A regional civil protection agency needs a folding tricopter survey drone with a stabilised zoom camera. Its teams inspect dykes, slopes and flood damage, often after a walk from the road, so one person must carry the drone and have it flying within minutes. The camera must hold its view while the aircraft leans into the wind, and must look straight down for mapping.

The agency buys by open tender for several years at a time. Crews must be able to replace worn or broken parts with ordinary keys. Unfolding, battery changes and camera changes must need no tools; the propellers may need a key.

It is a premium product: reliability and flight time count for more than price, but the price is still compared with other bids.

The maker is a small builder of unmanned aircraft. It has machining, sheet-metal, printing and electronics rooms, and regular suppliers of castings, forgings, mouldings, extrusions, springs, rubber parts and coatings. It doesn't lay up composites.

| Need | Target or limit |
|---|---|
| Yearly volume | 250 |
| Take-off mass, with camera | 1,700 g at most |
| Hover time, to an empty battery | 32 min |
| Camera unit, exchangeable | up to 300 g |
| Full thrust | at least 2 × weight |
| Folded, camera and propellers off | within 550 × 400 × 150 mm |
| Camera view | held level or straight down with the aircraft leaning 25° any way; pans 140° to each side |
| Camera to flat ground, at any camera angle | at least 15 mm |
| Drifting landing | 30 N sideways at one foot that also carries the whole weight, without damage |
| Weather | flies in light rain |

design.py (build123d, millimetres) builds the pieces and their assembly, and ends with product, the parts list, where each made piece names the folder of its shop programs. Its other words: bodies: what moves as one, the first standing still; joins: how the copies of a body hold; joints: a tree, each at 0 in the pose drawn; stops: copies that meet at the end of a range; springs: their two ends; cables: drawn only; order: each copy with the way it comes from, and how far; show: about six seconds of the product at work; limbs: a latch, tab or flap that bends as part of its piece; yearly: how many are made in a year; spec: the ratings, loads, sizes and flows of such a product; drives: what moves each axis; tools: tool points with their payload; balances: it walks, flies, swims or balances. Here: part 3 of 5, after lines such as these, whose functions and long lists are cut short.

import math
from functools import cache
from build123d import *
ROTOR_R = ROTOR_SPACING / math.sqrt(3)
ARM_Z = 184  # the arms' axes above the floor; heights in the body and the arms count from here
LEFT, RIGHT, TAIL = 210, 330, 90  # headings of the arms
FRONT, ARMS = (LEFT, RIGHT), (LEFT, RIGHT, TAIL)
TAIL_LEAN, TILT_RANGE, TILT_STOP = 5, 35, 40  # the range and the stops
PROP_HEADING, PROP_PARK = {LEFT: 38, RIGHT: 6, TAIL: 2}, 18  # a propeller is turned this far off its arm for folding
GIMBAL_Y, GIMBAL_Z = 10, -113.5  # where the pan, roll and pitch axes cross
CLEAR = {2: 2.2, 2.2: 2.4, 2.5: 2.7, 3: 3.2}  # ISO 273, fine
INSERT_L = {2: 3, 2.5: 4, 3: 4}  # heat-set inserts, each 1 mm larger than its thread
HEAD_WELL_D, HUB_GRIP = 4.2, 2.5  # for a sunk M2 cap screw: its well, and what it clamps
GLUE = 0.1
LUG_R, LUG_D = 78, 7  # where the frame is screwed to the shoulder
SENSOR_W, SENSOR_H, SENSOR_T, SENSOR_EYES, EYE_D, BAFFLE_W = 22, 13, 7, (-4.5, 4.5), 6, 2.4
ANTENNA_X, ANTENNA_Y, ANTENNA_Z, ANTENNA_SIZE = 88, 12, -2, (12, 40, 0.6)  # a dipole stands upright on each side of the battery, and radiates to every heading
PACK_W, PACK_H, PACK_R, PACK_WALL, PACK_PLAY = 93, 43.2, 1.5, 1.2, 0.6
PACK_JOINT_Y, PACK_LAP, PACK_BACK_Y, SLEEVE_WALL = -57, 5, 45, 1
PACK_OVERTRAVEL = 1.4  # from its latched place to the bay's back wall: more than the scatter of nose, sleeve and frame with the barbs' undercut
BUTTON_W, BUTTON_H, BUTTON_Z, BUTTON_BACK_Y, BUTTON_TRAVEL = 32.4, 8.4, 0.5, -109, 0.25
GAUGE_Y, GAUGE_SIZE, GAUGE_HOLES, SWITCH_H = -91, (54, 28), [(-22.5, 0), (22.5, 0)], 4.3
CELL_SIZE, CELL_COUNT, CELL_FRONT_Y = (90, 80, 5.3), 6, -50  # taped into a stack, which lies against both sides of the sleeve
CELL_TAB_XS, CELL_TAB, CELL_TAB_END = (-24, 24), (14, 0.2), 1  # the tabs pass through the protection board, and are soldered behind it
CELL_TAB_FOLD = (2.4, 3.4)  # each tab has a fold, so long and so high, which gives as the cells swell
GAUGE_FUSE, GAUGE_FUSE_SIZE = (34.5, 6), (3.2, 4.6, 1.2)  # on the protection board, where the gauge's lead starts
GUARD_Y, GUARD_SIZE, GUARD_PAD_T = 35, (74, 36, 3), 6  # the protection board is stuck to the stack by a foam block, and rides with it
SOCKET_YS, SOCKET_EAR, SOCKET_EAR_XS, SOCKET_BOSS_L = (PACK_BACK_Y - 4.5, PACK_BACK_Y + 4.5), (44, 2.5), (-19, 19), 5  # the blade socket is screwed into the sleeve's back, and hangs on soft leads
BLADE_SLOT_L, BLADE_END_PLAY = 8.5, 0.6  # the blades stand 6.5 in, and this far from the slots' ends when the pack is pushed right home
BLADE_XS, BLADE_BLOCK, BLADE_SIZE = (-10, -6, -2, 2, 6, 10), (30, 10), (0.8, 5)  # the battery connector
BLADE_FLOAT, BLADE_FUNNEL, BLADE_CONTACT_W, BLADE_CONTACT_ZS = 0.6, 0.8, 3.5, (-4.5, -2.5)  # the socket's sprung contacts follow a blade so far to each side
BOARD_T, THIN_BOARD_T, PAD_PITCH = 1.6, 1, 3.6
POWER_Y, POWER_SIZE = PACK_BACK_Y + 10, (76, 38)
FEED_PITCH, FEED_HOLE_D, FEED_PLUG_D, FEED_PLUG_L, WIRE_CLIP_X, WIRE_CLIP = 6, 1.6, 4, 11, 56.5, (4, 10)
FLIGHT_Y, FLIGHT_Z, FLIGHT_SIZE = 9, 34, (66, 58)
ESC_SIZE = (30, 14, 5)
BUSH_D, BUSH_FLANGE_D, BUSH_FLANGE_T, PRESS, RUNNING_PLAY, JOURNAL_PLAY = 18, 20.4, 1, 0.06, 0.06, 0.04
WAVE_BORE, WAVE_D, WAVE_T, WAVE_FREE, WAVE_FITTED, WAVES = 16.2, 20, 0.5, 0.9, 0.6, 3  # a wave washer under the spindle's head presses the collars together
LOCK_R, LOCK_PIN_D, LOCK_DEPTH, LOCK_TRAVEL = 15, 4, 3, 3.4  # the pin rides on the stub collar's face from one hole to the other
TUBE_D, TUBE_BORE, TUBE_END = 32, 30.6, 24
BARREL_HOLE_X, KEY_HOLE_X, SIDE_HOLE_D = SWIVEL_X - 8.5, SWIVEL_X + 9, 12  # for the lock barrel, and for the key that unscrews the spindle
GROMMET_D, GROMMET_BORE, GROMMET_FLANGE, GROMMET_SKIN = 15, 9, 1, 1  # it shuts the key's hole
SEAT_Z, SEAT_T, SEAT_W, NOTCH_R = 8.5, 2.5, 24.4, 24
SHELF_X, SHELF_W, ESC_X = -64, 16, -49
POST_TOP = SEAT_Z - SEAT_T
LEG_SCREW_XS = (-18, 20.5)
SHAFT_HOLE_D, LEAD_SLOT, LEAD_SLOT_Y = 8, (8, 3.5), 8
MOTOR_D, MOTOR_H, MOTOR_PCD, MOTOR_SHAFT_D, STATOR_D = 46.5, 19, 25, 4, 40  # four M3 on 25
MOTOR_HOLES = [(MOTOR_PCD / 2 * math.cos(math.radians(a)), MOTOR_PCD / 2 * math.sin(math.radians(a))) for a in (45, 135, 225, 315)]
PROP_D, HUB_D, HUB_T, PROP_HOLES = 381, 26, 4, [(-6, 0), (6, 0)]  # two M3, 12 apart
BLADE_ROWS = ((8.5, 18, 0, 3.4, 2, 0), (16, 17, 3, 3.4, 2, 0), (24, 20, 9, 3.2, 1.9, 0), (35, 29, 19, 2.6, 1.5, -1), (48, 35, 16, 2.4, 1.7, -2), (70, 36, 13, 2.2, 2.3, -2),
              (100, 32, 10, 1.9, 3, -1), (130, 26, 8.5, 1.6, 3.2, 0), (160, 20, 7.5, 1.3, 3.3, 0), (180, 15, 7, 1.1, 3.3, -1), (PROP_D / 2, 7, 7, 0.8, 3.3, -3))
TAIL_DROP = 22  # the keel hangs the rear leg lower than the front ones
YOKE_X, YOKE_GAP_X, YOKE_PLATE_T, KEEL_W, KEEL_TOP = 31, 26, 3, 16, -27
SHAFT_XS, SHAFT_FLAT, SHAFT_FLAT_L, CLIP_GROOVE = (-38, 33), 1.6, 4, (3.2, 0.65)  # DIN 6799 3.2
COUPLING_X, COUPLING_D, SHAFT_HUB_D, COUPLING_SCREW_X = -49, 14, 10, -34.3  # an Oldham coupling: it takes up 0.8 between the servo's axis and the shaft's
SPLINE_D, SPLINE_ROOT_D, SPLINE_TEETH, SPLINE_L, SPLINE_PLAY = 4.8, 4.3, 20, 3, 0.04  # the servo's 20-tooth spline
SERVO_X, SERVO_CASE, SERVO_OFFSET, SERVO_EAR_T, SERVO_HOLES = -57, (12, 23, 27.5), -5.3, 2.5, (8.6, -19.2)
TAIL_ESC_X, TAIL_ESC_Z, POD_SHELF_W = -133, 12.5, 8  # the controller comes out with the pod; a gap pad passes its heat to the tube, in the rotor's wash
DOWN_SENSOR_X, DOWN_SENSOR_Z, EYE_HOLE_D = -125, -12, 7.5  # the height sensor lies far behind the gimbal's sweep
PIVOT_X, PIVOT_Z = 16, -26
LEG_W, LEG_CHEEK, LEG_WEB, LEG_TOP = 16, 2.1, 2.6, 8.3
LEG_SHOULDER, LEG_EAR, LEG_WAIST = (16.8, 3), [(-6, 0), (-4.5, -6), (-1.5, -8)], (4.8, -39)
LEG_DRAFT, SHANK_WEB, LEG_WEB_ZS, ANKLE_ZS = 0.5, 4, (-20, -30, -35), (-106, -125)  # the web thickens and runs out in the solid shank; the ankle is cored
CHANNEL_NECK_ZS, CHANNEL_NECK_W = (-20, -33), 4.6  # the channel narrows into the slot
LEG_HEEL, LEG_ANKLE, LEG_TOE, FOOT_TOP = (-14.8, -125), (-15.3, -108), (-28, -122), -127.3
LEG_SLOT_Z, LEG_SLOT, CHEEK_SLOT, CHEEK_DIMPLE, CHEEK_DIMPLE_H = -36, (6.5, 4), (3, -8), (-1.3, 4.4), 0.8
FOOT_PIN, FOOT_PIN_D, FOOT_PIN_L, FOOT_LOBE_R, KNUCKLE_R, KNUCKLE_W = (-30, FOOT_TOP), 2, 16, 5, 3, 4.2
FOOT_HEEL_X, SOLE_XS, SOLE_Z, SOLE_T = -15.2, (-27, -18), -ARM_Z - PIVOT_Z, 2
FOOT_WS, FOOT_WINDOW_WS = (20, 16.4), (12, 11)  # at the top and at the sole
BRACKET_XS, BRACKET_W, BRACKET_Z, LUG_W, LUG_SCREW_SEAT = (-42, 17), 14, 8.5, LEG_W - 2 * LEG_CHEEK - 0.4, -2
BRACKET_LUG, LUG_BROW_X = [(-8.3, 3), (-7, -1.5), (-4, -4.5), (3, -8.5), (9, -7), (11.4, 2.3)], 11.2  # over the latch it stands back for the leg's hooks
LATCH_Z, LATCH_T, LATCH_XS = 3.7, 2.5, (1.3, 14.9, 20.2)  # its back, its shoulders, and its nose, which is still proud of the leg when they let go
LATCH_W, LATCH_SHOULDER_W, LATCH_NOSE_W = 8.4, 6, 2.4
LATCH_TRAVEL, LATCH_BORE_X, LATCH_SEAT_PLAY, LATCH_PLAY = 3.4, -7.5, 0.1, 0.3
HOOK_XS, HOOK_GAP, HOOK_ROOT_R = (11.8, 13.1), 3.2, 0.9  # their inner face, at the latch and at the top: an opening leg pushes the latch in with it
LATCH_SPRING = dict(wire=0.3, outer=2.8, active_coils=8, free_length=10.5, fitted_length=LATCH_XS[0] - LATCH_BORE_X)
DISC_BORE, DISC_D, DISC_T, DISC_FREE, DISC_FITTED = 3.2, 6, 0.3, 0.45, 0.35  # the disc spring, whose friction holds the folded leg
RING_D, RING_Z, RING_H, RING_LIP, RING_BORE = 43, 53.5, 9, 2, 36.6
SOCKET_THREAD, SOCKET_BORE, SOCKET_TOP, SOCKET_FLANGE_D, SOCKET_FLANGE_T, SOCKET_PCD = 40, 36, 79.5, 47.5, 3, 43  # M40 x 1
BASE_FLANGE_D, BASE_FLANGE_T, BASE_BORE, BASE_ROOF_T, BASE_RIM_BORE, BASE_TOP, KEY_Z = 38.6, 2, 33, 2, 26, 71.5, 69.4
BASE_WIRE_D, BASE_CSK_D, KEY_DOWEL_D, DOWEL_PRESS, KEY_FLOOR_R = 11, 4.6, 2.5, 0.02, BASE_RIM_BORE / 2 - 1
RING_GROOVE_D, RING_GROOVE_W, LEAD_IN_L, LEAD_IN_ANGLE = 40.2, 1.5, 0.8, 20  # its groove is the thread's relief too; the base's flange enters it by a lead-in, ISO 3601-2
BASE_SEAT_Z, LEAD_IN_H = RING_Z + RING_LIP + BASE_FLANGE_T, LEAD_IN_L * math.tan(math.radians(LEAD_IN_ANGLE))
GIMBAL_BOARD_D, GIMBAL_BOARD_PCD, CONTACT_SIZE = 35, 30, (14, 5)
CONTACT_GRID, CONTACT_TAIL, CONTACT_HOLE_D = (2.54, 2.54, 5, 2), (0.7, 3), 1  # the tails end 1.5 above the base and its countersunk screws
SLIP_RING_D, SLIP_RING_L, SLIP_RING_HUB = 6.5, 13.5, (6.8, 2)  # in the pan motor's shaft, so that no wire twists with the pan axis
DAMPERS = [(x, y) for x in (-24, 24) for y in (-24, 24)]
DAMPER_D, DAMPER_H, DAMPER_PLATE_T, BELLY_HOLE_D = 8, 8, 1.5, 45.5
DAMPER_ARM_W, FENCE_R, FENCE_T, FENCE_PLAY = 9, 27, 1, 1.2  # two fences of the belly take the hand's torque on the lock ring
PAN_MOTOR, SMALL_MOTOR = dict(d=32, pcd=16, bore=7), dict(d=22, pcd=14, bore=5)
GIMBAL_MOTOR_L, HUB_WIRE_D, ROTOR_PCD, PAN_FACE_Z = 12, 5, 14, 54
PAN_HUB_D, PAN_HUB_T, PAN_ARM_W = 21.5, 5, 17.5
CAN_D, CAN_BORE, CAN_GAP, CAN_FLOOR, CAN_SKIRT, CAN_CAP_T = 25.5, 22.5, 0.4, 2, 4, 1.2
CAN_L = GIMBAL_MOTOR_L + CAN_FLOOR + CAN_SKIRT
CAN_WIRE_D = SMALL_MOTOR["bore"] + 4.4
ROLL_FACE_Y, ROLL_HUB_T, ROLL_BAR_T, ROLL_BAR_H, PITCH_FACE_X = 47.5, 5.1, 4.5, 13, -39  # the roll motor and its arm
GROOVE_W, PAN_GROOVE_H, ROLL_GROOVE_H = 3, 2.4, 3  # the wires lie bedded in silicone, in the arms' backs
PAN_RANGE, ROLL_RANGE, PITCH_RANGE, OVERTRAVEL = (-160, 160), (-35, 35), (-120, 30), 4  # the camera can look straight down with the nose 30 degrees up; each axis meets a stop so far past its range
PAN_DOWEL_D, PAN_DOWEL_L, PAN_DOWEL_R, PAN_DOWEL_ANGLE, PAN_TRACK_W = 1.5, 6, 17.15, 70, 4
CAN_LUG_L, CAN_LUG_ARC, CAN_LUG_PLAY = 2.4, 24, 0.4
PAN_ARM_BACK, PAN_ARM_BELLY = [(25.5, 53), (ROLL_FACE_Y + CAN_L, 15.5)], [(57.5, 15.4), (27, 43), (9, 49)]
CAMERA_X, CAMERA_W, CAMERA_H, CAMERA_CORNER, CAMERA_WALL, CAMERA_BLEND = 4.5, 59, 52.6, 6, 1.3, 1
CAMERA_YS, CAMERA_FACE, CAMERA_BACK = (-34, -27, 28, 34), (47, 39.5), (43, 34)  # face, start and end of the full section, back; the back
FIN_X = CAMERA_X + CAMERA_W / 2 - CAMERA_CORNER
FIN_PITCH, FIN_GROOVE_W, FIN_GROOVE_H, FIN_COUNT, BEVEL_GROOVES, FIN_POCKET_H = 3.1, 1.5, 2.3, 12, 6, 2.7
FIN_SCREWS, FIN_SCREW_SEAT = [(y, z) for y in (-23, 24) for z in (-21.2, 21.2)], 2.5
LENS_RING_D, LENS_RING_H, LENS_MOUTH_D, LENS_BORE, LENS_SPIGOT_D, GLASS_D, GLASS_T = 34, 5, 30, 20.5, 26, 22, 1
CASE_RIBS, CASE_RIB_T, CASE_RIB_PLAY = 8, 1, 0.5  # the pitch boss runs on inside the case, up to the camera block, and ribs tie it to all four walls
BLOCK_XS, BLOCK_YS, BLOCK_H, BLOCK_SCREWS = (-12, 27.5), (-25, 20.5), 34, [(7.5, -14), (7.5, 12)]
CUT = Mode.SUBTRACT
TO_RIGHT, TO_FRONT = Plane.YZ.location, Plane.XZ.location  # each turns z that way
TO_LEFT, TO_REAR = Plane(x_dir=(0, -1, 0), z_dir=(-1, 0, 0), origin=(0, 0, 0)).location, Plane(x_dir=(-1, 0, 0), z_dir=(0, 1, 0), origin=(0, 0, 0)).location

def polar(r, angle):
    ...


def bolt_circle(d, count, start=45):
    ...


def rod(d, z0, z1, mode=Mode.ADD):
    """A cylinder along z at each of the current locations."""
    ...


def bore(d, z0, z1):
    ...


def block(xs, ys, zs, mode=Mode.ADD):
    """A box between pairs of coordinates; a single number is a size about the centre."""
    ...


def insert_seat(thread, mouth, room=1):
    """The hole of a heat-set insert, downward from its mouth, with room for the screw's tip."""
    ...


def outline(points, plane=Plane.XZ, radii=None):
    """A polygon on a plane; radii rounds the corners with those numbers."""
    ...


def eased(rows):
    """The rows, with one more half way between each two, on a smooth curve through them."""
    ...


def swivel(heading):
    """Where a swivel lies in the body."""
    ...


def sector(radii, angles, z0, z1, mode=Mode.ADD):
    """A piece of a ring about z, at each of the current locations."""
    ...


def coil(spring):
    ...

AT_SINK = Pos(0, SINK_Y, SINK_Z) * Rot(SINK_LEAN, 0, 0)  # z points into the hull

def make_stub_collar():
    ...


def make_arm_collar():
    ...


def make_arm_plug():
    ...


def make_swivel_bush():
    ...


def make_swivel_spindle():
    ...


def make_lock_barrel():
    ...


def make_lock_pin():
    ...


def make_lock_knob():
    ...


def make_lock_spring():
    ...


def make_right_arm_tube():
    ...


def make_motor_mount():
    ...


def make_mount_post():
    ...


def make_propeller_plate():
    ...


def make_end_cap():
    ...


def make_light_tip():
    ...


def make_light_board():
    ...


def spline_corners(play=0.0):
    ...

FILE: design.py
# ================================================================ legs
def make_leg_bracket():
    with BuildPart() as bracket:
        with BuildSketch(Plane.XY.offset(BRACKET_Z)):
            with Locations((sum(BRACKET_XS) / 2, 0)):
                RectangleRounded(BRACKET_XS[1] - BRACKET_XS[0], BRACKET_W, 3)
        extrude(amount=5)
        lug = [(-14, BRACKET_Z + 1), (-14, BRACKET_Z), (-9, BRACKET_Z - 0.5), *BRACKET_LUG, (LUG_BROW_X, BRACKET_LUG[-1][1] + 1), (LUG_BROW_X, BRACKET_Z + 1)]
        extrude(outline(lug, radii={2: 3, 5: 3, 6: 4, 7: 4}), amount=LUG_W / 2, both=True)
        with Locations(Pos(0, 0, -PIVOT_Z) * TO_RIGHT):  # the tube's saddle
            bore(TUBE_D, *BRACKET_XS)
        with Locations(TO_FRONT):
            bore(CLEAR[2.5], -LEG_W, LEG_W)
        block((LATCH_XS[0] - LATCH_TRAVEL - 0.5, BRACKET_LUG[-1][0]), LATCH_W + 2 * LATCH_PLAY, (LATCH_Z - LATCH_T / 2 - LATCH_SEAT_PLAY, LATCH_Z + LATCH_T / 2 + LATCH_PLAY), CUT)
        with Locations(Pos(0, 0, LATCH_Z) * TO_RIGHT):
            bore(LATCH_SPRING["outer"] + 2 * LATCH_PLAY, LATCH_BORE_X, BRACKET_LUG[-1][0])
        with Locations(*[(x - PIVOT_X, 0) for x in LEG_SCREW_XS]):
            bore(CLEAR[2.5], LUG_SCREW_SEAT, -PIVOT_Z)
        with Locations((LEG_SCREW_XS[1] - PIVOT_X, 0)):
            bore(5, -LEG_W, LUG_SCREW_SEAT)
    return bracket.part


def leg_back(z, short, inset=0.0):
    """A point at a height on the leg's straight outer face, or so far inside it."""
    lean = (LEG_SHOULDER[0] - LEG_HEEL[0]) / (LEG_SHOULDER[1] - LEG_HEEL[1] - short)
    return LEG_SHOULDER[0] + lean * (z - LEG_SHOULDER[1]) - inset, z

def leg_room(short):
    """What the mould's slide leaves open: the channel, two pockets in the ankle, the latch's window and the drain."""
    inner, mouth, half = LEG_SHOULDER[0] - LEG_WEB - 0.2, -3 * LEG_W, LEG_W / 2 - LEG_CHEEK
    flare = lambda x: (x - mouth) * math.tan(math.radians(LEG_DRAFT))
    sill, lintel = LATCH_Z - LATCH_T / 2 - LATCH_PLAY, LATCH_Z + LATCH_T / 2 + LATCH_SEAT_PLAY
    floor = [(HOOK_XS[1], LEG_TOP + 0.2), (HOOK_XS[0], lintel), (HOOK_XS[0] + 0.2, sill),
             *[leg_back(z, short, web) for z, web in zip(LEG_WEB_ZS, (LEG_WEB, SHANK_WEB, SHANK_WEB))]]
    ankle = [leg_back(z + short, short, SHANK_WEB) for z in ANKLE_ZS]
    with BuildPart() as room:
        extrude(outline([*floor, (mouth, floor[-1][1] - 2), (mouth, LEG_TOP + 2)]), amount=LEG_W, both=True)
        extrude(outline([*ankle, (mouth, ankle[1][1] - 0.5), (mouth, ankle[0][1] + 0.5)]), amount=LEG_W, both=True)
        plan = [(inner + 1, half), (mouth, half + flare(inner + 1))]
        extrude(outline([*plan, *[(x, -y) for x, y in plan[::-1]]], Plane.XY), amount=ARM_Z, both=True, mode=Mode.INTERSECT)
        rib = [(0, KNUCKLE_W / 2 + flare(0) - flare(LEG_TOE[0])), (mouth, KNUCKLE_W / 2 - flare(LEG_TOE[0]))]
        extrude(outline([*rib, *[(x, -y) for x, y in rib[::-1]]], Plane.XY.offset(ankle[0][1] + 1)), amount=ARM_Z, dir=(0, 0, -1), mode=CUT)
        for way in (-1, 1):  # the cheeks thicken toward the slot
            (top, neck), side = CHANNEL_NECK_ZS, way * CHANNEL_NECK_W / 2
            cheek = lambda x, lean: outline([(way * (half + 1 + lean), top + 4), (side + way * lean, neck), (side + way * lean, LEG_WEB_ZS[-1] - 4), (way * LEG_W, LEG_WEB_ZS[-1] - 4), (way * LEG_W, top + 4)], Plane.YZ.offset(x))
            loft([cheek(inner + 1, 0), cheek(mouth, flare(inner + 1))], mode=CUT)
        with BuildSketch(Plane.YZ):
            with Locations((0, (sill + lintel) / 2)):
                RectangleRounded(LATCH_SHOULDER_W + 2 * HOOK_ROOT_R, lintel - sill, HOOK_ROOT_R)
        extrude(amount=LEG_SHOULDER[0] + 1)
        block((0, LEG_SHOULDER[0] + 1), HOOK_GAP, (LATCH_Z, LEG_TOP + 0.2))  # the nose passes here once the shoulders are in
        with BuildSketch(Plane.YZ.offset(leg_back(LEG_SLOT_Z, short)[0] + 2)):
            with Locations((0, LEG_SLOT_Z)):
                SlotOverall(*LEG_SLOT, rotation=90)
        extrude(amount=-LEG_W, taper=-LEG_DRAFT)
    return room.part


def leg(short):
    """A channel at the top, open toward the body, and a solid shank; short takes that much out of the shank."""
    up = lambda p: (p[0], p[1] + short)
    heel, ankle, toe, pin = map(up, (LEG_HEEL, LEG_ANKLE, LEG_TOE, FOOT_PIN))
    sole, waist = FOOT_TOP + short, leg_back(LEG_WAIST[1], short, LEG_WAIST[0])
    side = [(LEG_SHOULDER[0] - 0.3, LEG_TOP), LEG_SHOULDER, heel, (heel[0] - 1.5, sole), (toe[0] + 4.5, sole), toe, ankle, waist, *LEG_EAR[::-1], (-5, 5), (1, LEG_TOP - 0.4)]
    with BuildPart() as shank:
        extrude(outline(side, radii={1: 6, 2: 3, 6: 25, 7: 60, 10: 5, 11: 5}), amount=LEG_W / 2, both=True, taper=LEG_DRAFT)
        with BuildSketch(Plane.XZ):  # the knuckle in the foot
            SlotCenterPoint(((pin[0] + toe[0] + 6) / 2, pin[1] + 2), pin, 2 * KNUCKLE_R)
        extrude(amount=KNUCKLE_W / 2, both=True, taper=LEG_DRAFT)
        add(leg_room(short), mode=CUT)
        with Locations(TO_FRONT):
            bore(CLEAR[2.5], -LEG_W, LEG_W)
            with Locations(pin):
                bore(FOOT_PIN_D, -LEG_W, LEG_W)
        with BuildSketch(Plane.XZ):
            with Locations(CHEEK_SLOT):
                SlotOverall(4, 1.3, rotation=80)
        extrude(amount=LEG_W, both=True, mode=CUT)
        with BuildSketch(Plane.XZ.offset(LEG_W / 2), Plane.XZ.offset(-LEG_W / 2)):
            with Locations(CHEEK_DIMPLE):
                SlotOverall(2.4, 1.3, rotation=100)
        extrude(amount=CHEEK_DIMPLE_H, both=True, mode=CUT)
    return shank.part


def make_leg():
    return leg(0)


def make_tail_leg():
    return leg(TAIL_DROP)


def make_foot():
    top = FOOT_TOP + FOOT_LOBE_R
    taper = lambda widths, z0, z1: outline([(-widths[1] / 2, z0), (widths[1] / 2, z0), (widths[0] / 2, z1), (-widths[0] / 2, z1)], Plane.YZ, dict.fromkeys(range(4), 1.2))
    with BuildPart() as foot:
        lobe = FOOT_PIN[0] - FOOT_LOBE_R - 0.8
        extrude(outline([(SOLE_XS[0], SOLE_Z), (SOLE_XS[1], SOLE_Z), (FOOT_HEEL_X, FOOT_TOP), (LEG_TOE[0] + 4.5, FOOT_TOP), (LEG_TOE[0] + 0.25, top), (lobe - 0.6, top)], radii={5: 4.5}), amount=FOOT_WS[0], both=True)
        extrude(taper(FOOT_WS, SOLE_Z, top + 0.2), amount=2 * TUBE_D, both=True, mode=Mode.INTERSECT)
        extrude(taper(FOOT_WINDOW_WS, SOLE_Z + SOLE_T, FOOT_TOP - 0.2), amount=2 * TUBE_D, both=True, mode=CUT)
        block((FOOT_PIN[0] - KNUCKLE_R - 0.3, 0), KNUCKLE_W + 0.3, (FOOT_TOP - 5, FOOT_TOP + KNUCKLE_R + 0.3), CUT)
        block((FOOT_PIN[0] - 1, 0), KNUCKLE_W + 0.3, (FOOT_TOP, top), CUT)
        block((LEG_TOE[0] + 3, 0), FOOT_WINDOW_WS[0] - 0.4, (FOOT_TOP - 5, top), CUT)
        with Locations(TO_FRONT), Locations(FOOT_PIN):
            bore(FOOT_PIN_D, -LEG_W, LEG_W)
    return foot.part


def leg_latch_outline():
    """Its shoulders lie under the leg's hooks, and a finger pushes its nose; the bracket's screw runs through the slot and keeps it captive."""
    back, shoulder, nose = LATCH_XS
    half = [(back, LATCH_W / 2), (LUG_BROW_X - 1, LATCH_W / 2), (HOOK_XS[0], LATCH_SHOULDER_W / 2), (shoulder, LATCH_SHOULDER_W / 2), (shoulder, LATCH_NOSE_W / 2), (nose, LATCH_NOSE_W / 2)]
    with BuildSketch() as tee:
        add(outline([*[(x, -y) for x, y in half], *half[::-1]], Plane.XY, dict.fromkeys((0, 5, 6, 11), 1)))
        with Locations((LEG_SCREW_XS[1] - PIVOT_X + LATCH_TRAVEL / 2, 0)):
            SlotOverall(LATCH_TRAVEL + 2.5, 2.5 + 2 * LATCH_PLAY, mode=CUT)
    return tee.sketch


def make_leg_latch():
    with BuildPart() as latch:
        extrude(leg_latch_outline(), amount=LATCH_T)
    return latch.part


def make_latch_spring():
    return coil(LATCH_SPRING)


# ================================================================ gimbal
SOCKET_SCREWS = bolt_circle(SOCKET_PCD, 4, 0)
GIMBAL_BOARD_HOLES = bolt_circle(GIMBAL_BOARD_PCD, 2, 0)
PAN_ROOF_Z = PAN_FACE_Z + GIMBAL_MOTOR_L
CONTACT_Y, CAMERA_PADS, MOTOR_PADS = -8, (0, -1.2), (0, 3.2)


def damper_plate_outline():
    with BuildSketch() as plate:
        Circle(SOCKET_FLANGE_D / 2 + 1)
        for angle in (45, 135):
            SlotCenterToCenter(2 * math.hypot(*DAMPERS[0]), DAMPER_ARM_W, rotation=angle)
        with Locations(*DAMPERS):
            Circle(CLEAR[3] / 2, mode=CUT)
        with Locations(*SOCKET_SCREWS):
            Circle(CLEAR[2] / 2, mode=CUT)
        with Locations((0, CONTACT_Y)):
            RectangleRounded(CONTACT_SIZE[0] + 0.4, CONTACT_SIZE[1] + 0.4, 0.5, mode=CUT)
    return plate.sketch


def make_damper_plate():
    with BuildPart() as plate:
        extrude(damper_plate_outline(), amount=DAMPER_PLATE_T)
    return plate.part


SOCKET_THREAD_L, SOCKET_NECK_D, KEYWAY_W = 6.5, 38.2, KEY_DOWEL_D + 0.1


def make_payload_socket():
    with BuildPart() as socket:
        rod(SOCKET_THREAD, BASE_SEAT_Z, BASE_SEAT_Z + SOCKET_THREAD_L)
        chamfer(socket.edges().group_by(Axis.Z)[0], 0.6)
        rod(SOCKET_NECK_D, BASE_SEAT_Z + 1, SOCKET_TOP)
        rod(SOCKET_FLANGE_D, SOCKET_TOP - SOCKET_FLANGE_T, SOCKET_TOP)
        bore(SOCKET_BORE, BASE_SEAT_Z, SOCKET_TOP)
        with Locations(*SOCKET_SCREWS):
            bore(2, SOCKET_TOP - SOCKET_FLANGE_T, SOCKET_TOP)
        block(KEYWAY_W, (0, SOCKET_FLANGE_D), (BASE_SEAT_Z, KEY_Z + 1), CUT)  # keyway for the gimbal's dowel
        with Locations(Pos(0, 0, KEY_Z + 1) * TO_REAR):
            bore(KEYWAY_W, 0, SOCKET_FLANGE_D)
    return socket.part


RING_CORE_D = SOCKET_THREAD - 1


def make_lock_ring():
    with BuildPart() as ring:
        rod(RING_D, RING_Z, RING_Z + RING_H)
        chamfer(ring.edges().group_by(Axis.Z)[0], 0.4)
        bore(RING_BORE, RING_Z, RING_Z + RING_LIP)
        bore(RING_CORE_D, RING_Z + RING_LIP, BASE_SEAT_Z)
        bore(RING_GROOVE_D, BASE_SEAT_Z - RING_GROOVE_W, BASE_SEAT_Z)
        bore(SOCKET_THREAD, BASE_SEAT_Z, RING_Z + RING_H)
    return ring.part


def pan_track():
    """The pan dowel's way in the base's neck; what is left of the neck is its stop."""
    half = PAN_RANGE[1] + OVERTRAVEL - math.degrees((PAN_TRACK_W - PAN_DOWEL_D) / 2 / PAN_DOWEL_R)
    return PAN_DOWEL_ANGLE - half, PAN_DOWEL_ANGLE + half


def make_gimbal_base():
    with BuildPart() as base:
        rod(BASE_FLANGE_D, RING_Z + RING_LIP, BASE_SEAT_Z)
        chamfer(base.edges().group_by(Axis.Z)[0], LEAD_IN_H, LEAD_IN_L, reference=base.faces().sort_by(Axis.Z)[0])
        rod(RING_BORE - 0.2, RING_Z, RING_Z + RING_LIP)
        rod(SOCKET_BORE - RUNNING_PLAY, BASE_SEAT_Z, BASE_TOP)
        chamfer(base.edges().group_by(Axis.Z)[-1], 0.4)
        bore(BASE_BORE, RING_Z, PAN_ROOF_Z)
        start, end = pan_track()
        with BuildSketch(Plane.XY.offset(RING_Z)):
            SlotArc(CenterArc((0, 0), PAN_DOWEL_R, start, end - start, mode=Mode.PRIVATE), PAN_TRACK_W)
        extrude(amount=RING_LIP, mode=CUT)
        bore(BASE_RIM_BORE, PAN_ROOF_Z + BASE_ROOF_T, BASE_TOP)
        bore(BASE_WIRE_D, PAN_ROOF_Z, BASE_TOP)
        with Locations(*[(x, y, PAN_ROOF_Z + BASE_ROOF_T) for x, y in bolt_circle(PAN_MOTOR["pcd"], 4)]):
            CounterSinkHole(CLEAR[2] / 2, BASE_CSK_D / 2, BASE_ROOF_T, 90)
        with Locations(*GIMBAL_BOARD_HOLES):
            bore(2, PAN_ROOF_Z, BASE_TOP)
        with Locations(Pos(0, 0, KEY_Z) * TO_REAR):
            bore(KEY_DOWEL_D - DOWEL_PRESS, KEY_FLOOR_R, SOCKET_BORE)
    return base.part


def wire_grommet_outline():
    """It keeps the slip ring's case from turning, and lets it follow its hub; the pan motor's own wires pass by the notch."""
    with BuildSketch() as grommet:
        Circle(BASE_WIRE_D / 2)
        Circle(SLIP_RING_D / 2, mode=CUT)
        with Locations((0, BASE_WIRE_D / 2)):
            Circle(1.2, mode=CUT)
    return grommet.sketch


def make_wire_grommet():
    with BuildPart() as grommet:
        extrude(wire_grommet_outline(), amount=BASE_ROOF_T)
    return grommet.part


def make_gimbal_board():
    with BuildPart() as board:
        rod(GIMBAL_BOARD_D, 0, THIN_BOARD_T)
        with Locations(*GIMBAL_BOARD_HOLES):
            bore(CLEAR[2], 0, THIN_BOARD_T)
        with Locations((0, CONTACT_Y)), GridLocations(*CONTACT_GRID):
            bore(CONTACT_HOLE_D, 0, THIN_BOARD_T)
    return board.part


def can_blank(*lugs):
    """A motor's can, solid, along z from the rotor's face; a stop lug stands on its mouth at each of these angles."""
    rod(CAN_D, CAN_GAP, CAN_L)
    for angle in lugs:
        sector((CAN_BORE / 2 - 1, CAN_D / 2), (angle - CAN_LUG_ARC / 2, angle + CAN_LUG_ARC / 2), -CAN_LUG_L, CAN_GAP)


def can_room():
    """Cuts the inside of a motor's can, along z from the rotor's face."""
    floor = GIMBAL_MOTOR_L + CAN_FLOOR
    bore(CAN_BORE, -CAN_LUG_L, GIMBAL_MOTOR_L)
    bore(CAN_BORE, floor, CAN_L)
    bore(CAN_WIRE_D, GIMBAL_MOTOR_L, floor)
    with Locations(*bolt_circle(SMALL_MOTOR["pcd"], 4)):
        bore(CLEAR[2], GIMBAL_MOTOR_L, floor)


def rotor_holes(thickness):
    """Cuts four sunk screws and the wire way into a hub that lies under z = 0, on a rotor's face."""
    bore(HUB_WIRE_D, 0, -thickness - 2)
    with Locations(*bolt_circle(ROTOR_PCD, 4)):
        bore(CLEAR[2], 0, -thickness)
        bore(HEAD_WELL_D, -HUB_GRIP, -thickness - 2)


AT_PAN, AT_ROLL, AT_PITCH = Pos(0, 0, PAN_FACE_Z), Pos(0, ROLL_FACE_Y) * TO_REAR, Pos(PITCH_FACE_X, 0) * TO_LEFT
CAN_WAY = CAN_L - CAN_SKIRT / 2  # where the wires leave a can
PAN_DOWEL, PAN_DOWEL_TOP = polar(PAN_DOWEL_R, PAN_DOWEL_ANGLE), RING_Z + RING_LIP - 0.3
ROLL_LUG_ANGLE = ROLL_RANGE[1] + OVERTRAVEL + math.degrees(math.asin(ROLL_BAR_H / CAN_BORE)) + CAN_LUG_ARC / 2  # the roll arm's bar meets these lugs
ROLL_ARM_BACK = [(0, ROLL_FACE_Y - ROLL_HUB_T + ROLL_BAR_T), (-32.5, ROLL_FACE_Y - ROLL_HUB_T + ROLL_BAR_T), (PITCH_FACE_X - CAN_L, 24), (PITCH_FACE_X - CAN_L, 0)]
ROLL_HAUNCH = [(-15.5, ROLL_FACE_Y + 2.5), (-31, ROLL_FACE_Y + 2.5)]
ROLL_ARM_FRONT = [(-50, 0), (-50, 22), (-28, ROLL_FACE_Y - ROLL_HUB_T), (0, ROLL_FACE_Y - ROLL_HUB_T)]


def inside(points, depth):
    """A line of points, moved by depth to its left."""
    normals = [Vector(a[1] - b[1], b[0] - a[0]).normalized() for a, b in zip(points, points[1:])]
    moved = [Vector(point) + (m + n) * depth / (1 + m.dot(n)) for point, m, n in zip(points, [normals[0], *normals], [*normals, normals[-1]])]
    return [(point.X, point.Y) for point in moved]


def pan_arm_blank():
    (_, top), (back, _) = PAN_ARM_BACK
    with BuildPart() as arm:
        side = [(0, top), *PAN_ARM_BACK, (back, 0), (PAN_ARM_BELLY[0][0], 0), *PAN_ARM_BELLY, (0, PAN_FACE_Z - PAN_HUB_T)]
        extrude(outline(side, Plane.YZ, {1: 20, 2: 3, 5: 2, 6: 20, 7: 30}), amount=PAN_ARM_W / 2, both=True)
        rod(PAN_HUB_D, PAN_FACE_Z - PAN_HUB_T, PAN_FACE_Z)
        with Locations(AT_ROLL):
            can_blank(-ROLL_LUG_ANGLE, ROLL_LUG_ANGLE)
    return arm.part


def pan_groove():
    """It is open upward, from the hub to the can's skirt."""
    (_, top), (back, _) = PAN_ARM_BACK
    start, knee, end = inside([(0, top), *PAN_ARM_BACK], -PAN_GROOVE_H)
    drop = back - CAN_SKIRT
    foot = drop, end[1] + (knee[1] - end[1]) * (drop - end[0]) / (knee[0] - end[0])
    with BuildPart() as groove:
        extrude(outline([start, knee, foot, (drop, 0), (back, 0), (back, 2 * top), (0, 2 * top)], Plane.YZ, {1: 20 - PAN_GROOVE_H, 2: 2}), amount=GROOVE_W / 2, both=True)
    return groove.part


def make_pan_arm():
    with BuildPart() as arm:
        add(pan_arm_blank())
        add(pan_groove(), mode=CUT)
        with Locations(AT_ROLL):
            can_room()
        with Locations(AT_PAN):
            rotor_holes(PAN_HUB_T)
        with Locations(PAN_DOWEL):
            bore(PAN_DOWEL_D, PAN_FACE_Z - 2 * PAN_HUB_T, PAN_FACE_Z)
    return arm.part


def roll_arm_blank():
    with BuildPart() as arm:
        (_, rear), _, flank, end = ROLL_ARM_BACK
        plan = [(0, rear), (ROLL_HAUNCH[0][0] + 2, rear), *ROLL_HAUNCH, flank, end, *ROLL_ARM_FRONT]
        extrude(outline(plan, Plane.XY, {2: 3, 3: 14, 4: 14, 7: 10, 8: 10}), amount=ROLL_BAR_H / 2, both=True)
        with Locations(AT_ROLL):
            rod(PAN_HUB_D, -ROLL_HUB_T, 0)
        with Locations(AT_PITCH):
            can_blank(0)
    return arm.part


def roll_groove():
    """It is open to the rear, from the hub to the can's skirt."""
    outer, clear = ROLL_ARM_BACK[-1][0], 2 * ROLL_FACE_Y
    with BuildPart() as groove:
        plan = [*inside(ROLL_ARM_BACK, ROLL_GROOVE_H), (outer, 0), (outer, clear), (0, clear)]
        extrude(outline(plan, Plane.XY, dict.fromkeys((1, 2), 14 - ROLL_GROOVE_H)), amount=GROOVE_W / 2, both=True)
    return groove.part


def make_roll_arm():
    with BuildPart() as arm:
        add(roll_arm_blank())
        add(roll_groove(), mode=CUT)
        with Locations(AT_ROLL):
            rotor_holes(ROLL_HUB_T)
        with Locations(AT_PITCH):
            can_room()
    return arm.part


CAP_SPIGOT = (CAN_BORE - 0.3, 0.6)


def make_motor_cap():
    with BuildPart() as cap:
        rod(CAN_D, 0, CAN_CAP_T)
        chamfer(cap.edges().group_by(Axis.Z)[-1], 0.8)
        rod(CAP_SPIGOT[0], -CAP_SPIGOT[1], 0)
    return cap.part


def camera_section(y, width, height, corner):
    with BuildSketch(Plane.XZ.offset(-y)) as section:
        with Locations((CAMERA_X, 0)):
            Rectangle(width, height)
        chamfer(section.vertices(), corner)
    return section.sketch


def camera_body(wall):
    face, front, rear, back = CAMERA_YS
    full, end = (CAMERA_W - 2 * wall, CAMERA_H - 2 * wall, CAMERA_CORNER - 0.6 * wall), lambda size: (size[0] - wall, size[1] - wall, 1.5)
    with BuildPart() as body:
        loft([camera_section(face + wall, *end(CAMERA_FACE)), camera_section(front + wall / 2, *full), camera_section(rear - wall / 2, *full), camera_section(back - wall, *end(CAMERA_BACK))], ruled=True)
    return body.part


def fin_places(count):
    return [(k - (count - 1) / 2) * FIN_PITCH for k in range(count)]


def make_camera_case():
    face, front, rear, back = CAMERA_YS
    left, right = CAMERA_X - CAMERA_W / 2, CAMERA_X + CAMERA_W / 2
    with BuildPart() as room:
        add(camera_body(CAMERA_WALL))
        block((FIN_X - 3, right), (face, front + 0.5), CAMERA_H, CUT)  # solid behind the grooves
        block((FIN_X - 2, right), (rear - 0.5, back), CAMERA_H, CUT)
        with Locations(*BLOCK_SCREWS):  # the camera block's feet
            bore(LUG_D, -CAMERA_H, -BLOCK_H / 2)
        with Locations(TO_RIGHT), Locations(*FIN_SCREWS):
            block(6.5, 7, (FIN_X - 6, right), CUT)
        with Locations(AT_PITCH):
            deep = PITCH_FACE_X - BLOCK_XS[0] + CASE_RIB_PLAY
            bore(CAN_D, 0, deep)
            with PolarLocations(0, CASE_RIBS):
                block((0, CAMERA_W), CASE_RIB_T, (0, deep), CUT)
            rod(CAN_BORE, -HUB_GRIP - 1.5, deep)
    with BuildPart() as case:
        add(camera_body(0))
        fillet(case.edges(), CAMERA_BLEND)
        with Locations(AT_PITCH):
            rod(CAN_D, 0, PITCH_FACE_X - left)
        fillet(case.edges().filter_by(GeomType.CIRCLE).filter_by(lambda e: e.radius == CAN_D / 2).sort_by(Axis.X)[-1], CAMERA_BLEND)
        add(room.part, mode=CUT)
        block((FIN_X, right), (front, rear), CAMERA_H, CUT)  # the finned cover's seat
        with Locations(AT_PITCH):
            rotor_holes(HUB_GRIP + 1.5)
            reach = OVERTRAVEL + CAN_LUG_ARC / 2  # the rebate in which the can's stop lug runs
            sector((CAN_BORE / 2 - CAN_LUG_PLAY, CAN_D), (-PITCH_RANGE[1] - reach, reach - PITCH_RANGE[0]), -CAN_LUG_L - CAN_LUG_PLAY, 0, CUT)
        with Locations(*[(0, 0, z) for z in fin_places(BEVEL_GROOVES)]):
            block((FIN_X - 0.8, right), (face, front - 2.5), FIN_GROOVE_W - 0.3, CUT)
            block((right - FIN_GROOVE_H, right), (face, front), FIN_GROOVE_W - 0.3, CUT)
        with Locations(Pos(CAMERA_X, 0) * TO_FRONT):
            bore(LENS_SPIGOT_D + 2 * GLUE, -face - 4, -face)
        with Locations(*BLOCK_SCREWS):
            bore(CLEAR[2], -CAMERA_H, -BLOCK_H / 2)
            bore(HEAD_WELL_D, -CAMERA_H, -BLOCK_H / 2 - HUB_GRIP)
        with Locations(TO_RIGHT), Locations(*FIN_SCREWS):
            insert_seat(2, FIN_X, 1.5)
    return case.part


FIN_YS, FIN_POCKET, FIN_LAND = (CAMERA_YS[1] + GLUE, CAMERA_YS[2] - GLUE), (49, 35, 4), 0.4


def fin_pocket():
    with BuildSketch() as pocket:
        with Locations((sum(FIN_YS) / 2, 0)):
            RectangleRounded(*FIN_POCKET)
    return pocket.sketch


def make_finned_cover():
    """Drawn on its seat: x along the camera, y up, z outward."""
    with BuildPart() as cover:
        half, crest = CAMERA_H / 2, CAMERA_H / 2 - CAMERA_CORNER + FIN_LAND
        side = [(-half, 0), (half, 0), (half, FIN_LAND), (crest, CAMERA_CORNER), (-crest, CAMERA_CORNER), (-half, FIN_LAND)]
        extrude(outline(side, Plane.YZ.offset(FIN_YS[0])), amount=FIN_YS[1] - FIN_YS[0], dir=(1, 0, 0))
        with Locations(*[(0, y) for y in fin_places(FIN_COUNT)]):
            block(FIN_YS, FIN_GROOVE_W, (CAMERA_CORNER - FIN_GROOVE_H, CAMERA_CORNER), CUT)
        extrude(fin_pocket(), amount=FIN_POCKET_H, mode=CUT)
        with Locations(*FIN_SCREWS):
            bore(CLEAR[2], 0, CAMERA_CORNER)
            bore(HEAD_WELL_D, FIN_SCREW_SEAT, CAMERA_CORNER)
    return cover.part


LENS_RING_OUTSIDE = [(LENS_SPIGOT_D / 2, -CAMERA_WALL), (LENS_SPIGOT_D / 2, 0), (LENS_RING_D / 2, 0), (LENS_RING_D / 2, LENS_RING_H - 0.6), (LENS_RING_D / 2 - 0.6, LENS_RING_H)]
LENS_RING_INSIDE = [(LENS_MOUTH_D / 2, LENS_RING_H), (LENS_MOUTH_D / 2, LENS_RING_H - 1), (GLASS_D / 2 + GLUE, 2.4), (GLASS_D / 2 + GLUE, 1), (LENS_BORE / 2, 1), (LENS_BORE / 2, -CAMERA_WALL)]


def make_lens_ring():
    with BuildPart() as ring:
        revolve(outline(LENS_RING_OUTSIDE + LENS_RING_INSIDE), Axis.Z)
    return ring.part


# ================================================================ bought parts
def make_screw(head, d, length):
    """Origin under the head (on its top, if countersunk), shank toward -z."""
    across, high = {"cap": (1.5 * d + 0.8, d), "button": (1.9 * d, 0.55 * d), "pan": (1.9 * d, 0.8 * d), "sunk": (2.24 * d, 0), "set": (d, 0)}[head]
    r, tip = d / 2, 0.12 * d
    top = {"cap": [(r, 0), (across / 2, 0), (across / 2, high - 0.2), (across / 2 - 0.2, high)], "sunk": [(r, r - across / 2), (across / 2, 0)], "set": [(r, 0)]}.get(
        head, [(r, 0), (across / 2, 0), (across / 2, 0.3 * high), (0.42 * across, 0.75 * high), (0.25 * across, high)])
    with BuildPart() as screw:
        revolve(outline([(0, -length), (r - tip, -length), (r, tip - length), *top, (0, high)]), Axis.Z)
        with BuildSketch(Plane.XY.offset(high)):
            RegularPolygon((0.25 if head == "set" else 0.32) * d, 6, major_radius=False)
        extrude(amount=-0.45 * d, mode=CUT)
    return screw.part


def make_ring(bore_d, outer_d, z0, z1):
    with BuildPart() as ring:
        rod(outer_d, z0, z1)
        bore(bore_d, z0, z1)
    return ring.part


def make_insert(thread):
    return make_ring(thread, thread + 1, -INSERT_L[thread], 0)


def make_nut():
    with BuildPart() as nut:
        with BuildSketch():
            RegularPolygon(2.5, 6, major_radius=False)
        extrude(amount=2)
        rod(4.6, 2, 2.75)
        bore(2.5, 0, 2.75)
    return nut.part


def make_dowel(d, length):
    with BuildPart() as dowel:
        rod(d, 0, length)
        chamfer(dowel.edges().filter_by(GeomType.CIRCLE), 0.2)
    return dowel.part


def make_spring_pin(d, length):
    """ISO 8752, as fitted."""
    with BuildPart() as pin:
        add(make_dowel(d, length))
        bore(0.6 * d, 0, length)
        block(0.12 * d, (-d, 0), (0, length), CUT)
    return pin.part


def make_disc_spring():
    with BuildPart() as spring:
        revolve(outline([(DISC_D / 2, 0), (DISC_D / 2, DISC_T), (DISC_BORE / 2, DISC_FREE), (DISC_BORE / 2, DISC_FREE - DISC_T)]), Axis.Z)
    return spring.part


def make_wave_washer():
    """As it sits, pressed down from its free height."""
    rise = (WAVE_FITTED - WAVE_T) / 2
    rim = lambda d: Edge.make_spline([(*polar(d / 2, turn), rise * (1 + math.cos(math.radians(WAVES * turn)))) for turn in range(0, 360, 10)], periodic=True)
    with BuildPart() as washer:
        extrude(Face.make_surface_from_curves(rim(WAVE_BORE), rim(WAVE_D)), amount=WAVE_T, dir=(0, 0, 1))
    return washer.part


def make_o_ring(bore_d, cord):
    with BuildPart() as ring:
        Torus((bore_d + cord) / 2, cord / 2)
    return ring.part


def make_blind_grommet():
    """For a 12 mm hole, as it lies bent to the arm's tube; it faces +y."""
    with BuildPart() as skin:
        with Locations(TO_RIGHT):
            rod(TUBE_D + 2 * GROMMET_FLANGE, -TUBE_D, TUBE_D)
            bore(TUBE_BORE - 2 * GROMMET_FLANGE, -TUBE_D, TUBE_D)
        with Locations(TO_REAR):
            rod(GROMMET_D, 0, TUBE_D, Mode.INTERSECT)
            bore(GROMMET_BORE, 0, TUBE_D / 2 + GROMMET_FLANGE - GROMMET_SKIN)
        add(Pos(-KEY_HOLE_X, 0) * make_right_arm_tube(), mode=CUT)
    return skin.part


def make_lead_sleeve():
    """Pushed into a motor seat's slot, whose shape it takes."""
    with BuildPart() as sleeve:
        with BuildSketch():
            SlotOverall(*LEAD_SLOT)
            SlotOverall(LEAD_SLOT[0] - 1, LEAD_SLOT[1] - 1, mode=CUT)
        extrude(amount=-SEAT_T - 1)
    return sleeve.part


def make_clip():
    with BuildPart() as clip:
        rod(7, 0, 0.6)
        bore(CLIP_GROOVE[0], 0, 0.6)
        block((0, 4), 2.7, (0, 0.6), CUT)
    return clip.part


def make_motor_base():
    with BuildPart() as base:
        rod(MOTOR_D - 1, 0, 2.6)
        chamfer(base.edges().group_by(Axis.Z)[0], 1.8)
        rod(14, 0, 15)  # the bearing tube
        with Locations(*MOTOR_HOLES):
            rod(6, 0, 4)
            bore(3, 0, 4)
        bore(MOTOR_SHAFT_D + 0.1, 0, 15)
    return base.part


def make_motor_windings():
    with BuildPart() as stator:
        rod(18, 5.5, 13.5)
        with PolarLocations(0, 12):
            block((8, STATOR_D / 2 - 1.5), 2.4, (5.5, 13.5))
            block((10.5, STATOR_D / 2 - 2), 5, (4.3, 14.7))  # coil
            block((STATOR_D / 2 - 1.7, STATOR_D / 2 - 0.4), 8, (5.5, 13.5))  # pole shoe
        bore(14, 4, 15)
    return stator.part


def make_motor_bell():
    r, ring = MOTOR_D / 2, STATOR_D / 2 + 1.9
    grooves = [p for z, out in ((11, r), (13.6, r - 0.2), (16.2, r - 0.9)) for p in ((out, z), (r - 1.1 - (z > 16), z + 0.4), (r - 1.1 - (z > 16), z + 1), (out - 0.2, z + 1.3))]
    with BuildPart() as bell:
        revolve(outline([(0, -1.5), (MOTOR_SHAFT_D / 2, -1.5), (MOTOR_SHAFT_D / 2, 15.4), (9, 15.4), (9, 17.6), (ring - 2, 17.6), (ring - 2, 15), (ring - 0.6, 15), (ring - 0.6, 13.6), (ring - 0.6, 3),
                         (r, 3), *grooves, (r - 2.2, MOTOR_H - 0.4), (HUB_D / 2, MOTOR_H), (MOTOR_SHAFT_D / 2, MOTOR_H), (MOTOR_SHAFT_D / 2, MOTOR_H + HUB_T + 1.5), (0, MOTOR_H + HUB_T + 1.5)]), Axis.Z)
        with PolarLocations(0, 14):
            block((STATOR_D / 2 + 0.2, ring - 0.3), 6, (5.5, 13.5))  # magnet
        with PolarLocations(0, 6, 30):
            block((ring - 3, r), 9, (13.9, 14.9), CUT)  # side vent
            with Locations((16, 0)):
                bore(6.5, 17, MOTOR_H)
        with Locations(*PROP_HOLES):
            bore(3, 15, MOTOR_H)
    return bell.part


def aerofoil(r, chord, pitch, thick, z, lead):
    place = Plane((r, lead, z), (0, 1, 0), (1, 0, 0)).location * Rot(0, 0, pitch)
    back = [(chord / 2, 0), (0.4 * chord, 0.36 * thick), (0.1 * chord, 0.54 * thick), (-0.25 * chord, 0.4 * thick), (-chord / 2, 0.2)]
    face = [(-chord / 2, -0.2), (-0.25 * chord, -0.3 * thick), (0.1 * chord, -0.45 * thick), (0.4 * chord, -0.32 * thick), (chord / 2, 0)]
    return Wire([Edge.make_spline([Vector(p) for p in back]), Edge.make_line(back[-1], face[0]), Edge.make_spline([Vector(p) for p in face])]).moved(place)


@cache
def make_propeller_ccw():
    blade = Solid.make_loft([aerofoil(*row) for row in eased(BLADE_ROWS)])
    with BuildPart() as propeller:
        rod(HUB_D, 0, HUB_T)
        with PolarLocations(0, 2):
            add(blade)
        bore(MOTOR_SHAFT_D, 0, HUB_T)
        with Locations(*PROP_HOLES):
            bore(CLEAR[3], 0, HUB_T)
    return propeller.part

def make_propeller_cw():
    return mirror(make_propeller_ccw(), Plane.XZ)


def make_module(size, top=None):
    """A board on z = 0 under its shield can; top is the can's share of it."""
    with BuildPart() as module:
        block(size[0], size[1], (0, 1.2))
        block(size[0] * (top or 0.85), size[1] * (top or 0.85), (1.2, size[2]))
        fillet(module.edges().filter_by(Axis.Z), 1)
    return module.part


def make_range_sensor():
    """It looks along -z."""
    with BuildPart() as sensor:
        block(SENSOR_W, SENSOR_H, (0, SENSOR_T))
        with Locations(*[(x, 0) for x in SENSOR_EYES]):
            rod(EYE_D, -1, 0)
    return sensor.part


def make_antenna():
    with BuildPart() as antenna:
        block(*ANTENNA_SIZE[:2], (0, ANTENNA_SIZE[2]))
    return antenna.part


def make_cell():
    (long, high), middle, end = CELL_TAB_FOLD, (CELL_SIZE[1] + GUARD_Y - CELL_FRONT_Y) / 2, GUARD_Y + GUARD_SIZE[2] + CELL_TAB_END - CELL_FRONT_Y
    line = [(CELL_SIZE[1], 0), (middle - long / 2, 0), (middle - long / 2, high), (middle + long / 2, high), (middle + long / 2, 0), (end, 0)]
    inner, outer = 0.8, 0.8 + CELL_TAB[1]
    with BuildPart() as tab:
        extrude(outline([*inside(line, CELL_TAB[1] / 2), *inside(line, -CELL_TAB[1] / 2)[::-1]], Plane.YZ, dict.fromkeys((1, 4, 8, 9), inner) | dict.fromkeys((2, 3, 7, 10), outer)), amount=CELL_TAB[0] / 2, both=True)
    with BuildPart() as cell:
        block(CELL_SIZE[0], (0, CELL_SIZE[1]), (0, CELL_SIZE[2]))
        fillet(cell.edges().filter_by(Axis.Y), 1.5)
        with Locations(*[(x, 0, CELL_SIZE[2] / 2) for x in CELL_TAB_XS]):
            add(tab.part)
    return cell.part


def make_guard_board():
    """The pack's protection board; z runs to the rear."""
    with BuildPart() as guard:
        block(*GUARD_SIZE[:2], (0, GUARD_SIZE[2]))
        with Locations(*[(x, 0) for x in CELL_TAB_XS]), GridLocations(0, CELL_SIZE[2], 1, CELL_COUNT):
            block(CELL_TAB[0] + 1, CELL_TAB[1] + 0.2, (0, GUARD_SIZE[2]), CUT)
    return guard.part


def make_gauge_fuse():
    with BuildPart() as fuse:
        block(*GAUGE_FUSE_SIZE[:2], (0, GAUGE_FUSE_SIZE[2]))
    return fuse.part


def make_blade_socket():
    """Its face lies on z = 0, and z runs to the rear."""
    ear = PACK_BACK_Y - SOCKET_YS[1]
    (deep, near), flank, wall = BLADE_CONTACT_ZS, BLADE_SIZE[0] / 2, BLADE_SIZE[0] / 2 + BLADE_FLOAT
    with BuildPart() as contacts:  # sprung, with a ramp; as they lie on both sides of a blade
        extrude(outline([(flank, deep), (wall, deep), (wall, -BLADE_FUNNEL), (flank, near)]), amount=BLADE_CONTACT_W / 2, both=True)
        mirror(about=Plane.YZ)
    with BuildPart() as socket:
        block(*BLADE_BLOCK, (SOCKET_YS[0] - SOCKET_YS[1], 0))
        block(SOCKET_EAR[0], BLADE_BLOCK[1], (ear, ear + SOCKET_EAR[1]))
        with Locations(*[(x, 0) for x in BLADE_XS]):
            block(*[size + 2 * BLADE_FLOAT for size in BLADE_SIZE], (-BLADE_SLOT_L, 0), CUT)
        chamfer([edge for wire in socket.faces().sort_by(Axis.Z)[-1].inner_wires() for edge in wire.edges()], BLADE_FUNNEL)
        with Locations(*[(x, 0) for x in BLADE_XS]):
            add(contacts.part)
        with Locations(*[(x, 0) for x in SOCKET_EAR_XS]):
            bore(CLEAR[2.2], ear, 0)
    return socket.part


def make_blade_plug():
    """On the power board's underside."""
    face = SOCKET_YS[1] + PACK_OVERTRAVEL + BLADE_END_PLAY - POWER_Y
    with BuildPart() as plug:
        block(*BLADE_BLOCK, (face, 0))
        with Locations(*[(x, 0) for x in BLADE_XS]):
            block(BLADE_SIZE[0], BLADE_SIZE[1] - 0.4, (face - BLADE_SLOT_L, 0))
            block(BLADE_SIZE[0], BLADE_SIZE[1] - 1, (0, BOARD_T + 0.8))  # solder tails
    return plug.part


def make_switch_body():
    with BuildPart() as body:
        block(6, 6, (0, 3.5))
        bore(3.6, 3 - BUTTON_TRAVEL, 3.5)
    return body.part


def make_switch_button():
    with BuildPart() as button:
        rod(3.5, 3, SWITCH_H)
    return button.part


def make_servo_case():
    """The ears' underside on z = 0, the output along z."""
    collar = COUPLING_X - SERVO_X - 0.2
    with BuildPart() as case:
        with Locations((0, SERVO_OFFSET)):
            block(*SERVO_CASE[:2], (collar - 4 - SERVO_CASE[2], collar - 4))
            block(SERVO_CASE[0], SERVO_CASE[1] + 9.4, (0, SERVO_EAR_T))
        fillet(case.edges().filter_by(Axis.Z), 1)
        rod(SERVO_CASE[0] - 0.4, 0, collar)
        bore(SPLINE_D + 0.1, collar - 3, collar)
        with Locations(*[(0, y) for y in SERVO_HOLES]):
            bore(CLEAR[2.2], 0, SERVO_EAR_T)
    return case.part


def make_servo_output():
    top = COUPLING_X + SPLINE_L - SERVO_X
    with BuildPart() as output:
        rod(SPLINE_D, top - SPLINE_L - 3.1, top - SPLINE_L - 0.2)
        extrude(outline(spline_corners(), Plane.XY.offset(top)), amount=-SPLINE_L - 0.2)
        bore(2, top - 5, top)
    return output.part


def make_damper():
    with BuildPart() as damper:
        rod(DAMPER_D, 0, DAMPER_H)
        rod(3, -4, 0)
        bore(3, DAMPER_H - 4, DAMPER_H)
    return damper.part


def make_gimbal_stator(motor):
    """The rotor's face lies on z = 0, the stator's at the top."""
    with BuildPart() as stator:
        rod(motor["d"], 7.3, GIMBAL_MOTOR_L)
        rod(motor["d"] - 5, 3.8, 7.3)
        bore(motor["bore"] + 2.1, 0, GIMBAL_MOTOR_L)
        with Locations(*bolt_circle(motor["pcd"], 4)):
            bore(2, GIMBAL_MOTOR_L - 3.5, GIMBAL_MOTOR_L)
    return stator.part


def make_gimbal_rotor(motor):
    with BuildPart() as rotor:
        rod(motor["d"], 0, 7)
        bore(motor["d"] - 4.5, 3.7, 7)
        rod(motor["bore"] + 2, 0, GIMBAL_MOTOR_L - 1)
        bore(motor["bore"], 0, GIMBAL_MOTOR_L)
        with Locations(*bolt_circle(ROTOR_PCD, 4)):
            bore(2, 0, 3.2)
    return rotor.part


def make_contact_block():
    """Spring contacts on the gimbal board."""
    high = SOCKET_TOP - BASE_TOP - THIN_BOARD_T - 1
    with BuildPart() as contacts:
        block(*CONTACT_SIZE, (0, high - 2))
        with GridLocations(*CONTACT_GRID):
            rod(1, 0, high)
            rod(CONTACT_TAIL[0], -CONTACT_TAIL[1], 0)
    return contacts.part


def make_slip_ring_case():
    """The end of its hub lies on z = 0."""
    with BuildPart() as case:
        rod(SLIP_RING_D, SLIP_RING_HUB[1] + 0.1, SLIP_RING_L)
        bore(4.1, 0, SLIP_RING_L - 1)
    return case.part


def make_slip_ring_rotor():
    with BuildPart() as rotor:
        rod(SLIP_RING_HUB[0], 0, SLIP_RING_HUB[1])
        rod(4, 0, SLIP_RING_L - 1.1)
    return rotor.part


def make_contact_pad():
    """Their counterpart, in the damper plate."""
    with BuildPart() as pad:
        block(*CONTACT_SIZE, (-1, DAMPER_PLATE_T))
        block(CONTACT_SIZE[0] + 4, CONTACT_SIZE[1] + 4, (DAMPER_PLATE_T, DAMPER_PLATE_T + 2))
    return pad.part


def make_camera_block():
    with BuildPart() as camera:
        block(BLOCK_XS, BLOCK_YS, BLOCK_H)
        chamfer(camera.edges().filter_by(Axis.Z).group_by(Axis.Y)[-1], 5)
        with Locations(Pos(CAMERA_X, 0) * TO_FRONT):
            front = -CAMERA_YS[0] - CAMERA_WALL - 0.3
            rod(LENS_BORE + 3, 0, front)
            for d, depth in ((18, 0.8), (11, 1.8), (6, 2.8)):  # the zoom's stepped front
                bore(d, front - depth, front)
        with Locations(*BLOCK_SCREWS):
            bore(2, -BLOCK_H / 2, 4 - BLOCK_H / 2)
    return camera.part


def make_thermal_pad():
    with BuildPart() as pad:
        block(30, 26, (0, FIN_X + FIN_POCKET_H - BLOCK_XS[1] + 0.4))
    return pad.part


def make_controller_pad():
    """As it lies squeezed between the tail's speed controller and the tube."""
    with BuildPart() as pad:
        with Locations(TO_RIGHT):
            Cylinder(TUBE_BORE / 2, ESC_SIZE[0])
        block(*ESC_SIZE[:2], (TAIL_ESC_Z, TUBE_D), Mode.INTERSECT)
    return pad.part


def make_feed_plug():
    """Pin and socket, mated, in their sleeves, on a solder tail."""
    with BuildPart() as plug:
        rod(FEED_HOLE_D - 0.2, -BOARD_T - 0.4, 0)
        rod(FEED_PLUG_D, 0, FEED_PLUG_L / 2)
        rod(FEED_PLUG_D - 0.8, FEED_PLUG_L / 2, FEED_PLUG_L)
    return plug.part


def make_cover_glass():
    with BuildPart() as glass:
        rod(GLASS_D, 0, GLASS_T)
    return glass.part


# ================================================================ places
BODY = Pos(0, 0, ARM_Z)
ARM = {h: BODY * Rot(0, 0, h) * Pos(ROTOR_R, 0) for h in ARMS}
SWIVEL = {h: BODY * swivel(h) for h in FRONT}
LOCK = {h: SWIVEL[h] * Pos(-LOCK_R, 0) for h in FRONT}
CRADLE = ARM[TAIL] * Rot(-TAIL_LEAN, 0, 0)
CARRIER = {LEFT: ARM[LEFT], RIGHT: ARM[RIGHT], TAIL: CRADLE}
SEAT = {h: CARRIER[h] * Pos(0, 0, SEAT_Z) for h in ARMS}
BELL = {h: SEAT[h] * Rot(0, 0, PROP_HEADING[h] - h) for h in ARMS}
HUB = {h: BELL[h] * Pos(0, 0, MOTOR_H) for h in ARMS}
ESC = {h: ARM[h] * (Pos(TAIL_ESC_X, 0, TAIL_ESC_Z) if h == TAIL else Pos(ESC_X, 0, POST_TOP)) for h in ARMS}
POSTS = {h: [ARM[h] * Pos(x, 0) * (TO_RIGHT if h == RIGHT else TO_LEFT) for x in LEG_SCREW_XS] for h in FRONT}
DOWN_SENSOR = ARM[TAIL] * Pos(DOWN_SENSOR_X, 0, DOWN_SENSOR_Z)
CAP = {h: ARM[h] * Pos(YOKE_X if h == TAIL else TUBE_END, 0) for h in ARMS}
LEG = {h: ARM[h] * Pos(PIVOT_X, 0, PIVOT_Z - TAIL_DROP * (h == TAIL)) for h in ARMS}
FOOT = {h: ARM[h] * Pos(PIVOT_X, 0, PIVOT_Z) for h in ARMS}
SERVO = ARM[TAIL] * Pos(SERVO_X, 0) * TO_RIGHT
POWER, FLIGHT = BODY * Pos(0, POWER_Y) * TO_REAR, BODY * Pos(0, FLIGHT_Y, FLIGHT_Z)
SPREADER = BODY * AT_SINK
GAUGE = BODY * Pos(0, GAUGE_Y + BOARD_T) * TO_FRONT
SWITCH = GAUGE * Pos(0, BUTTON_Z, BOARD_T)
GIMBAL = BODY * Pos(0, GIMBAL_Y, GIMBAL_Z)
DAMPER_PLATE, SLIP_RING = GIMBAL * Pos(0, 0, SOCKET_TOP), GIMBAL * Pos(0, 0, PAN_ROOF_Z + BASE_ROOF_T - SLIP_RING_L)
FINS, LENS = GIMBAL * Pos(FIN_X, 0) * TO_RIGHT, GIMBAL * Pos(CAMERA_X, CAMERA_YS[0]) * TO_FRONT
CANS = [GIMBAL * AT_ROLL, GIMBAL * AT_PITCH]
STACK_Z = CELL_COUNT * CELL_SIZE[2] / 2
PAD_Z = (STACK_Z + PACK_H / 2 - SLEEVE_WALL) / 2
UPPER_SIDE = {LEFT: 1, RIGHT: -1}  # of each swivel's y


def spots(place, points, z=0.0, turn=Rot()):
    return [place * Pos(*point, z) * turn for point in points]


if __name__ == "__main__":
    stub_collar, arm_collar, arm_plug, bush, spindle = make_stub_collar(), make_arm_collar(), make_arm_plug(), make_swivel_bush(), make_swivel_spindle()
    barrel, lock_pin, knob, lock_spring, wave_washer = make_lock_barrel(), make_lock_pin(), make_lock_knob(), make_lock_spring(), make_wave_washer()
    mount, post, end_cap, tip, light_board, plate = make_motor_mount(), make_mount_post(), make_end_cap(), make_light_tip(), make_light_board(), make_propeller_plate()
    motor_base, windings, bell, clockwise, controller = make_motor_base(), make_motor_windings(), make_motor_bell(), make_propeller_cw(), make_module(ESC_SIZE, 0.95)
    bracket, front_leg, foot, latch, latch_spring = make_leg_bracket(), make_leg(), make_foot(), make_leg_latch(), make_latch_spring()
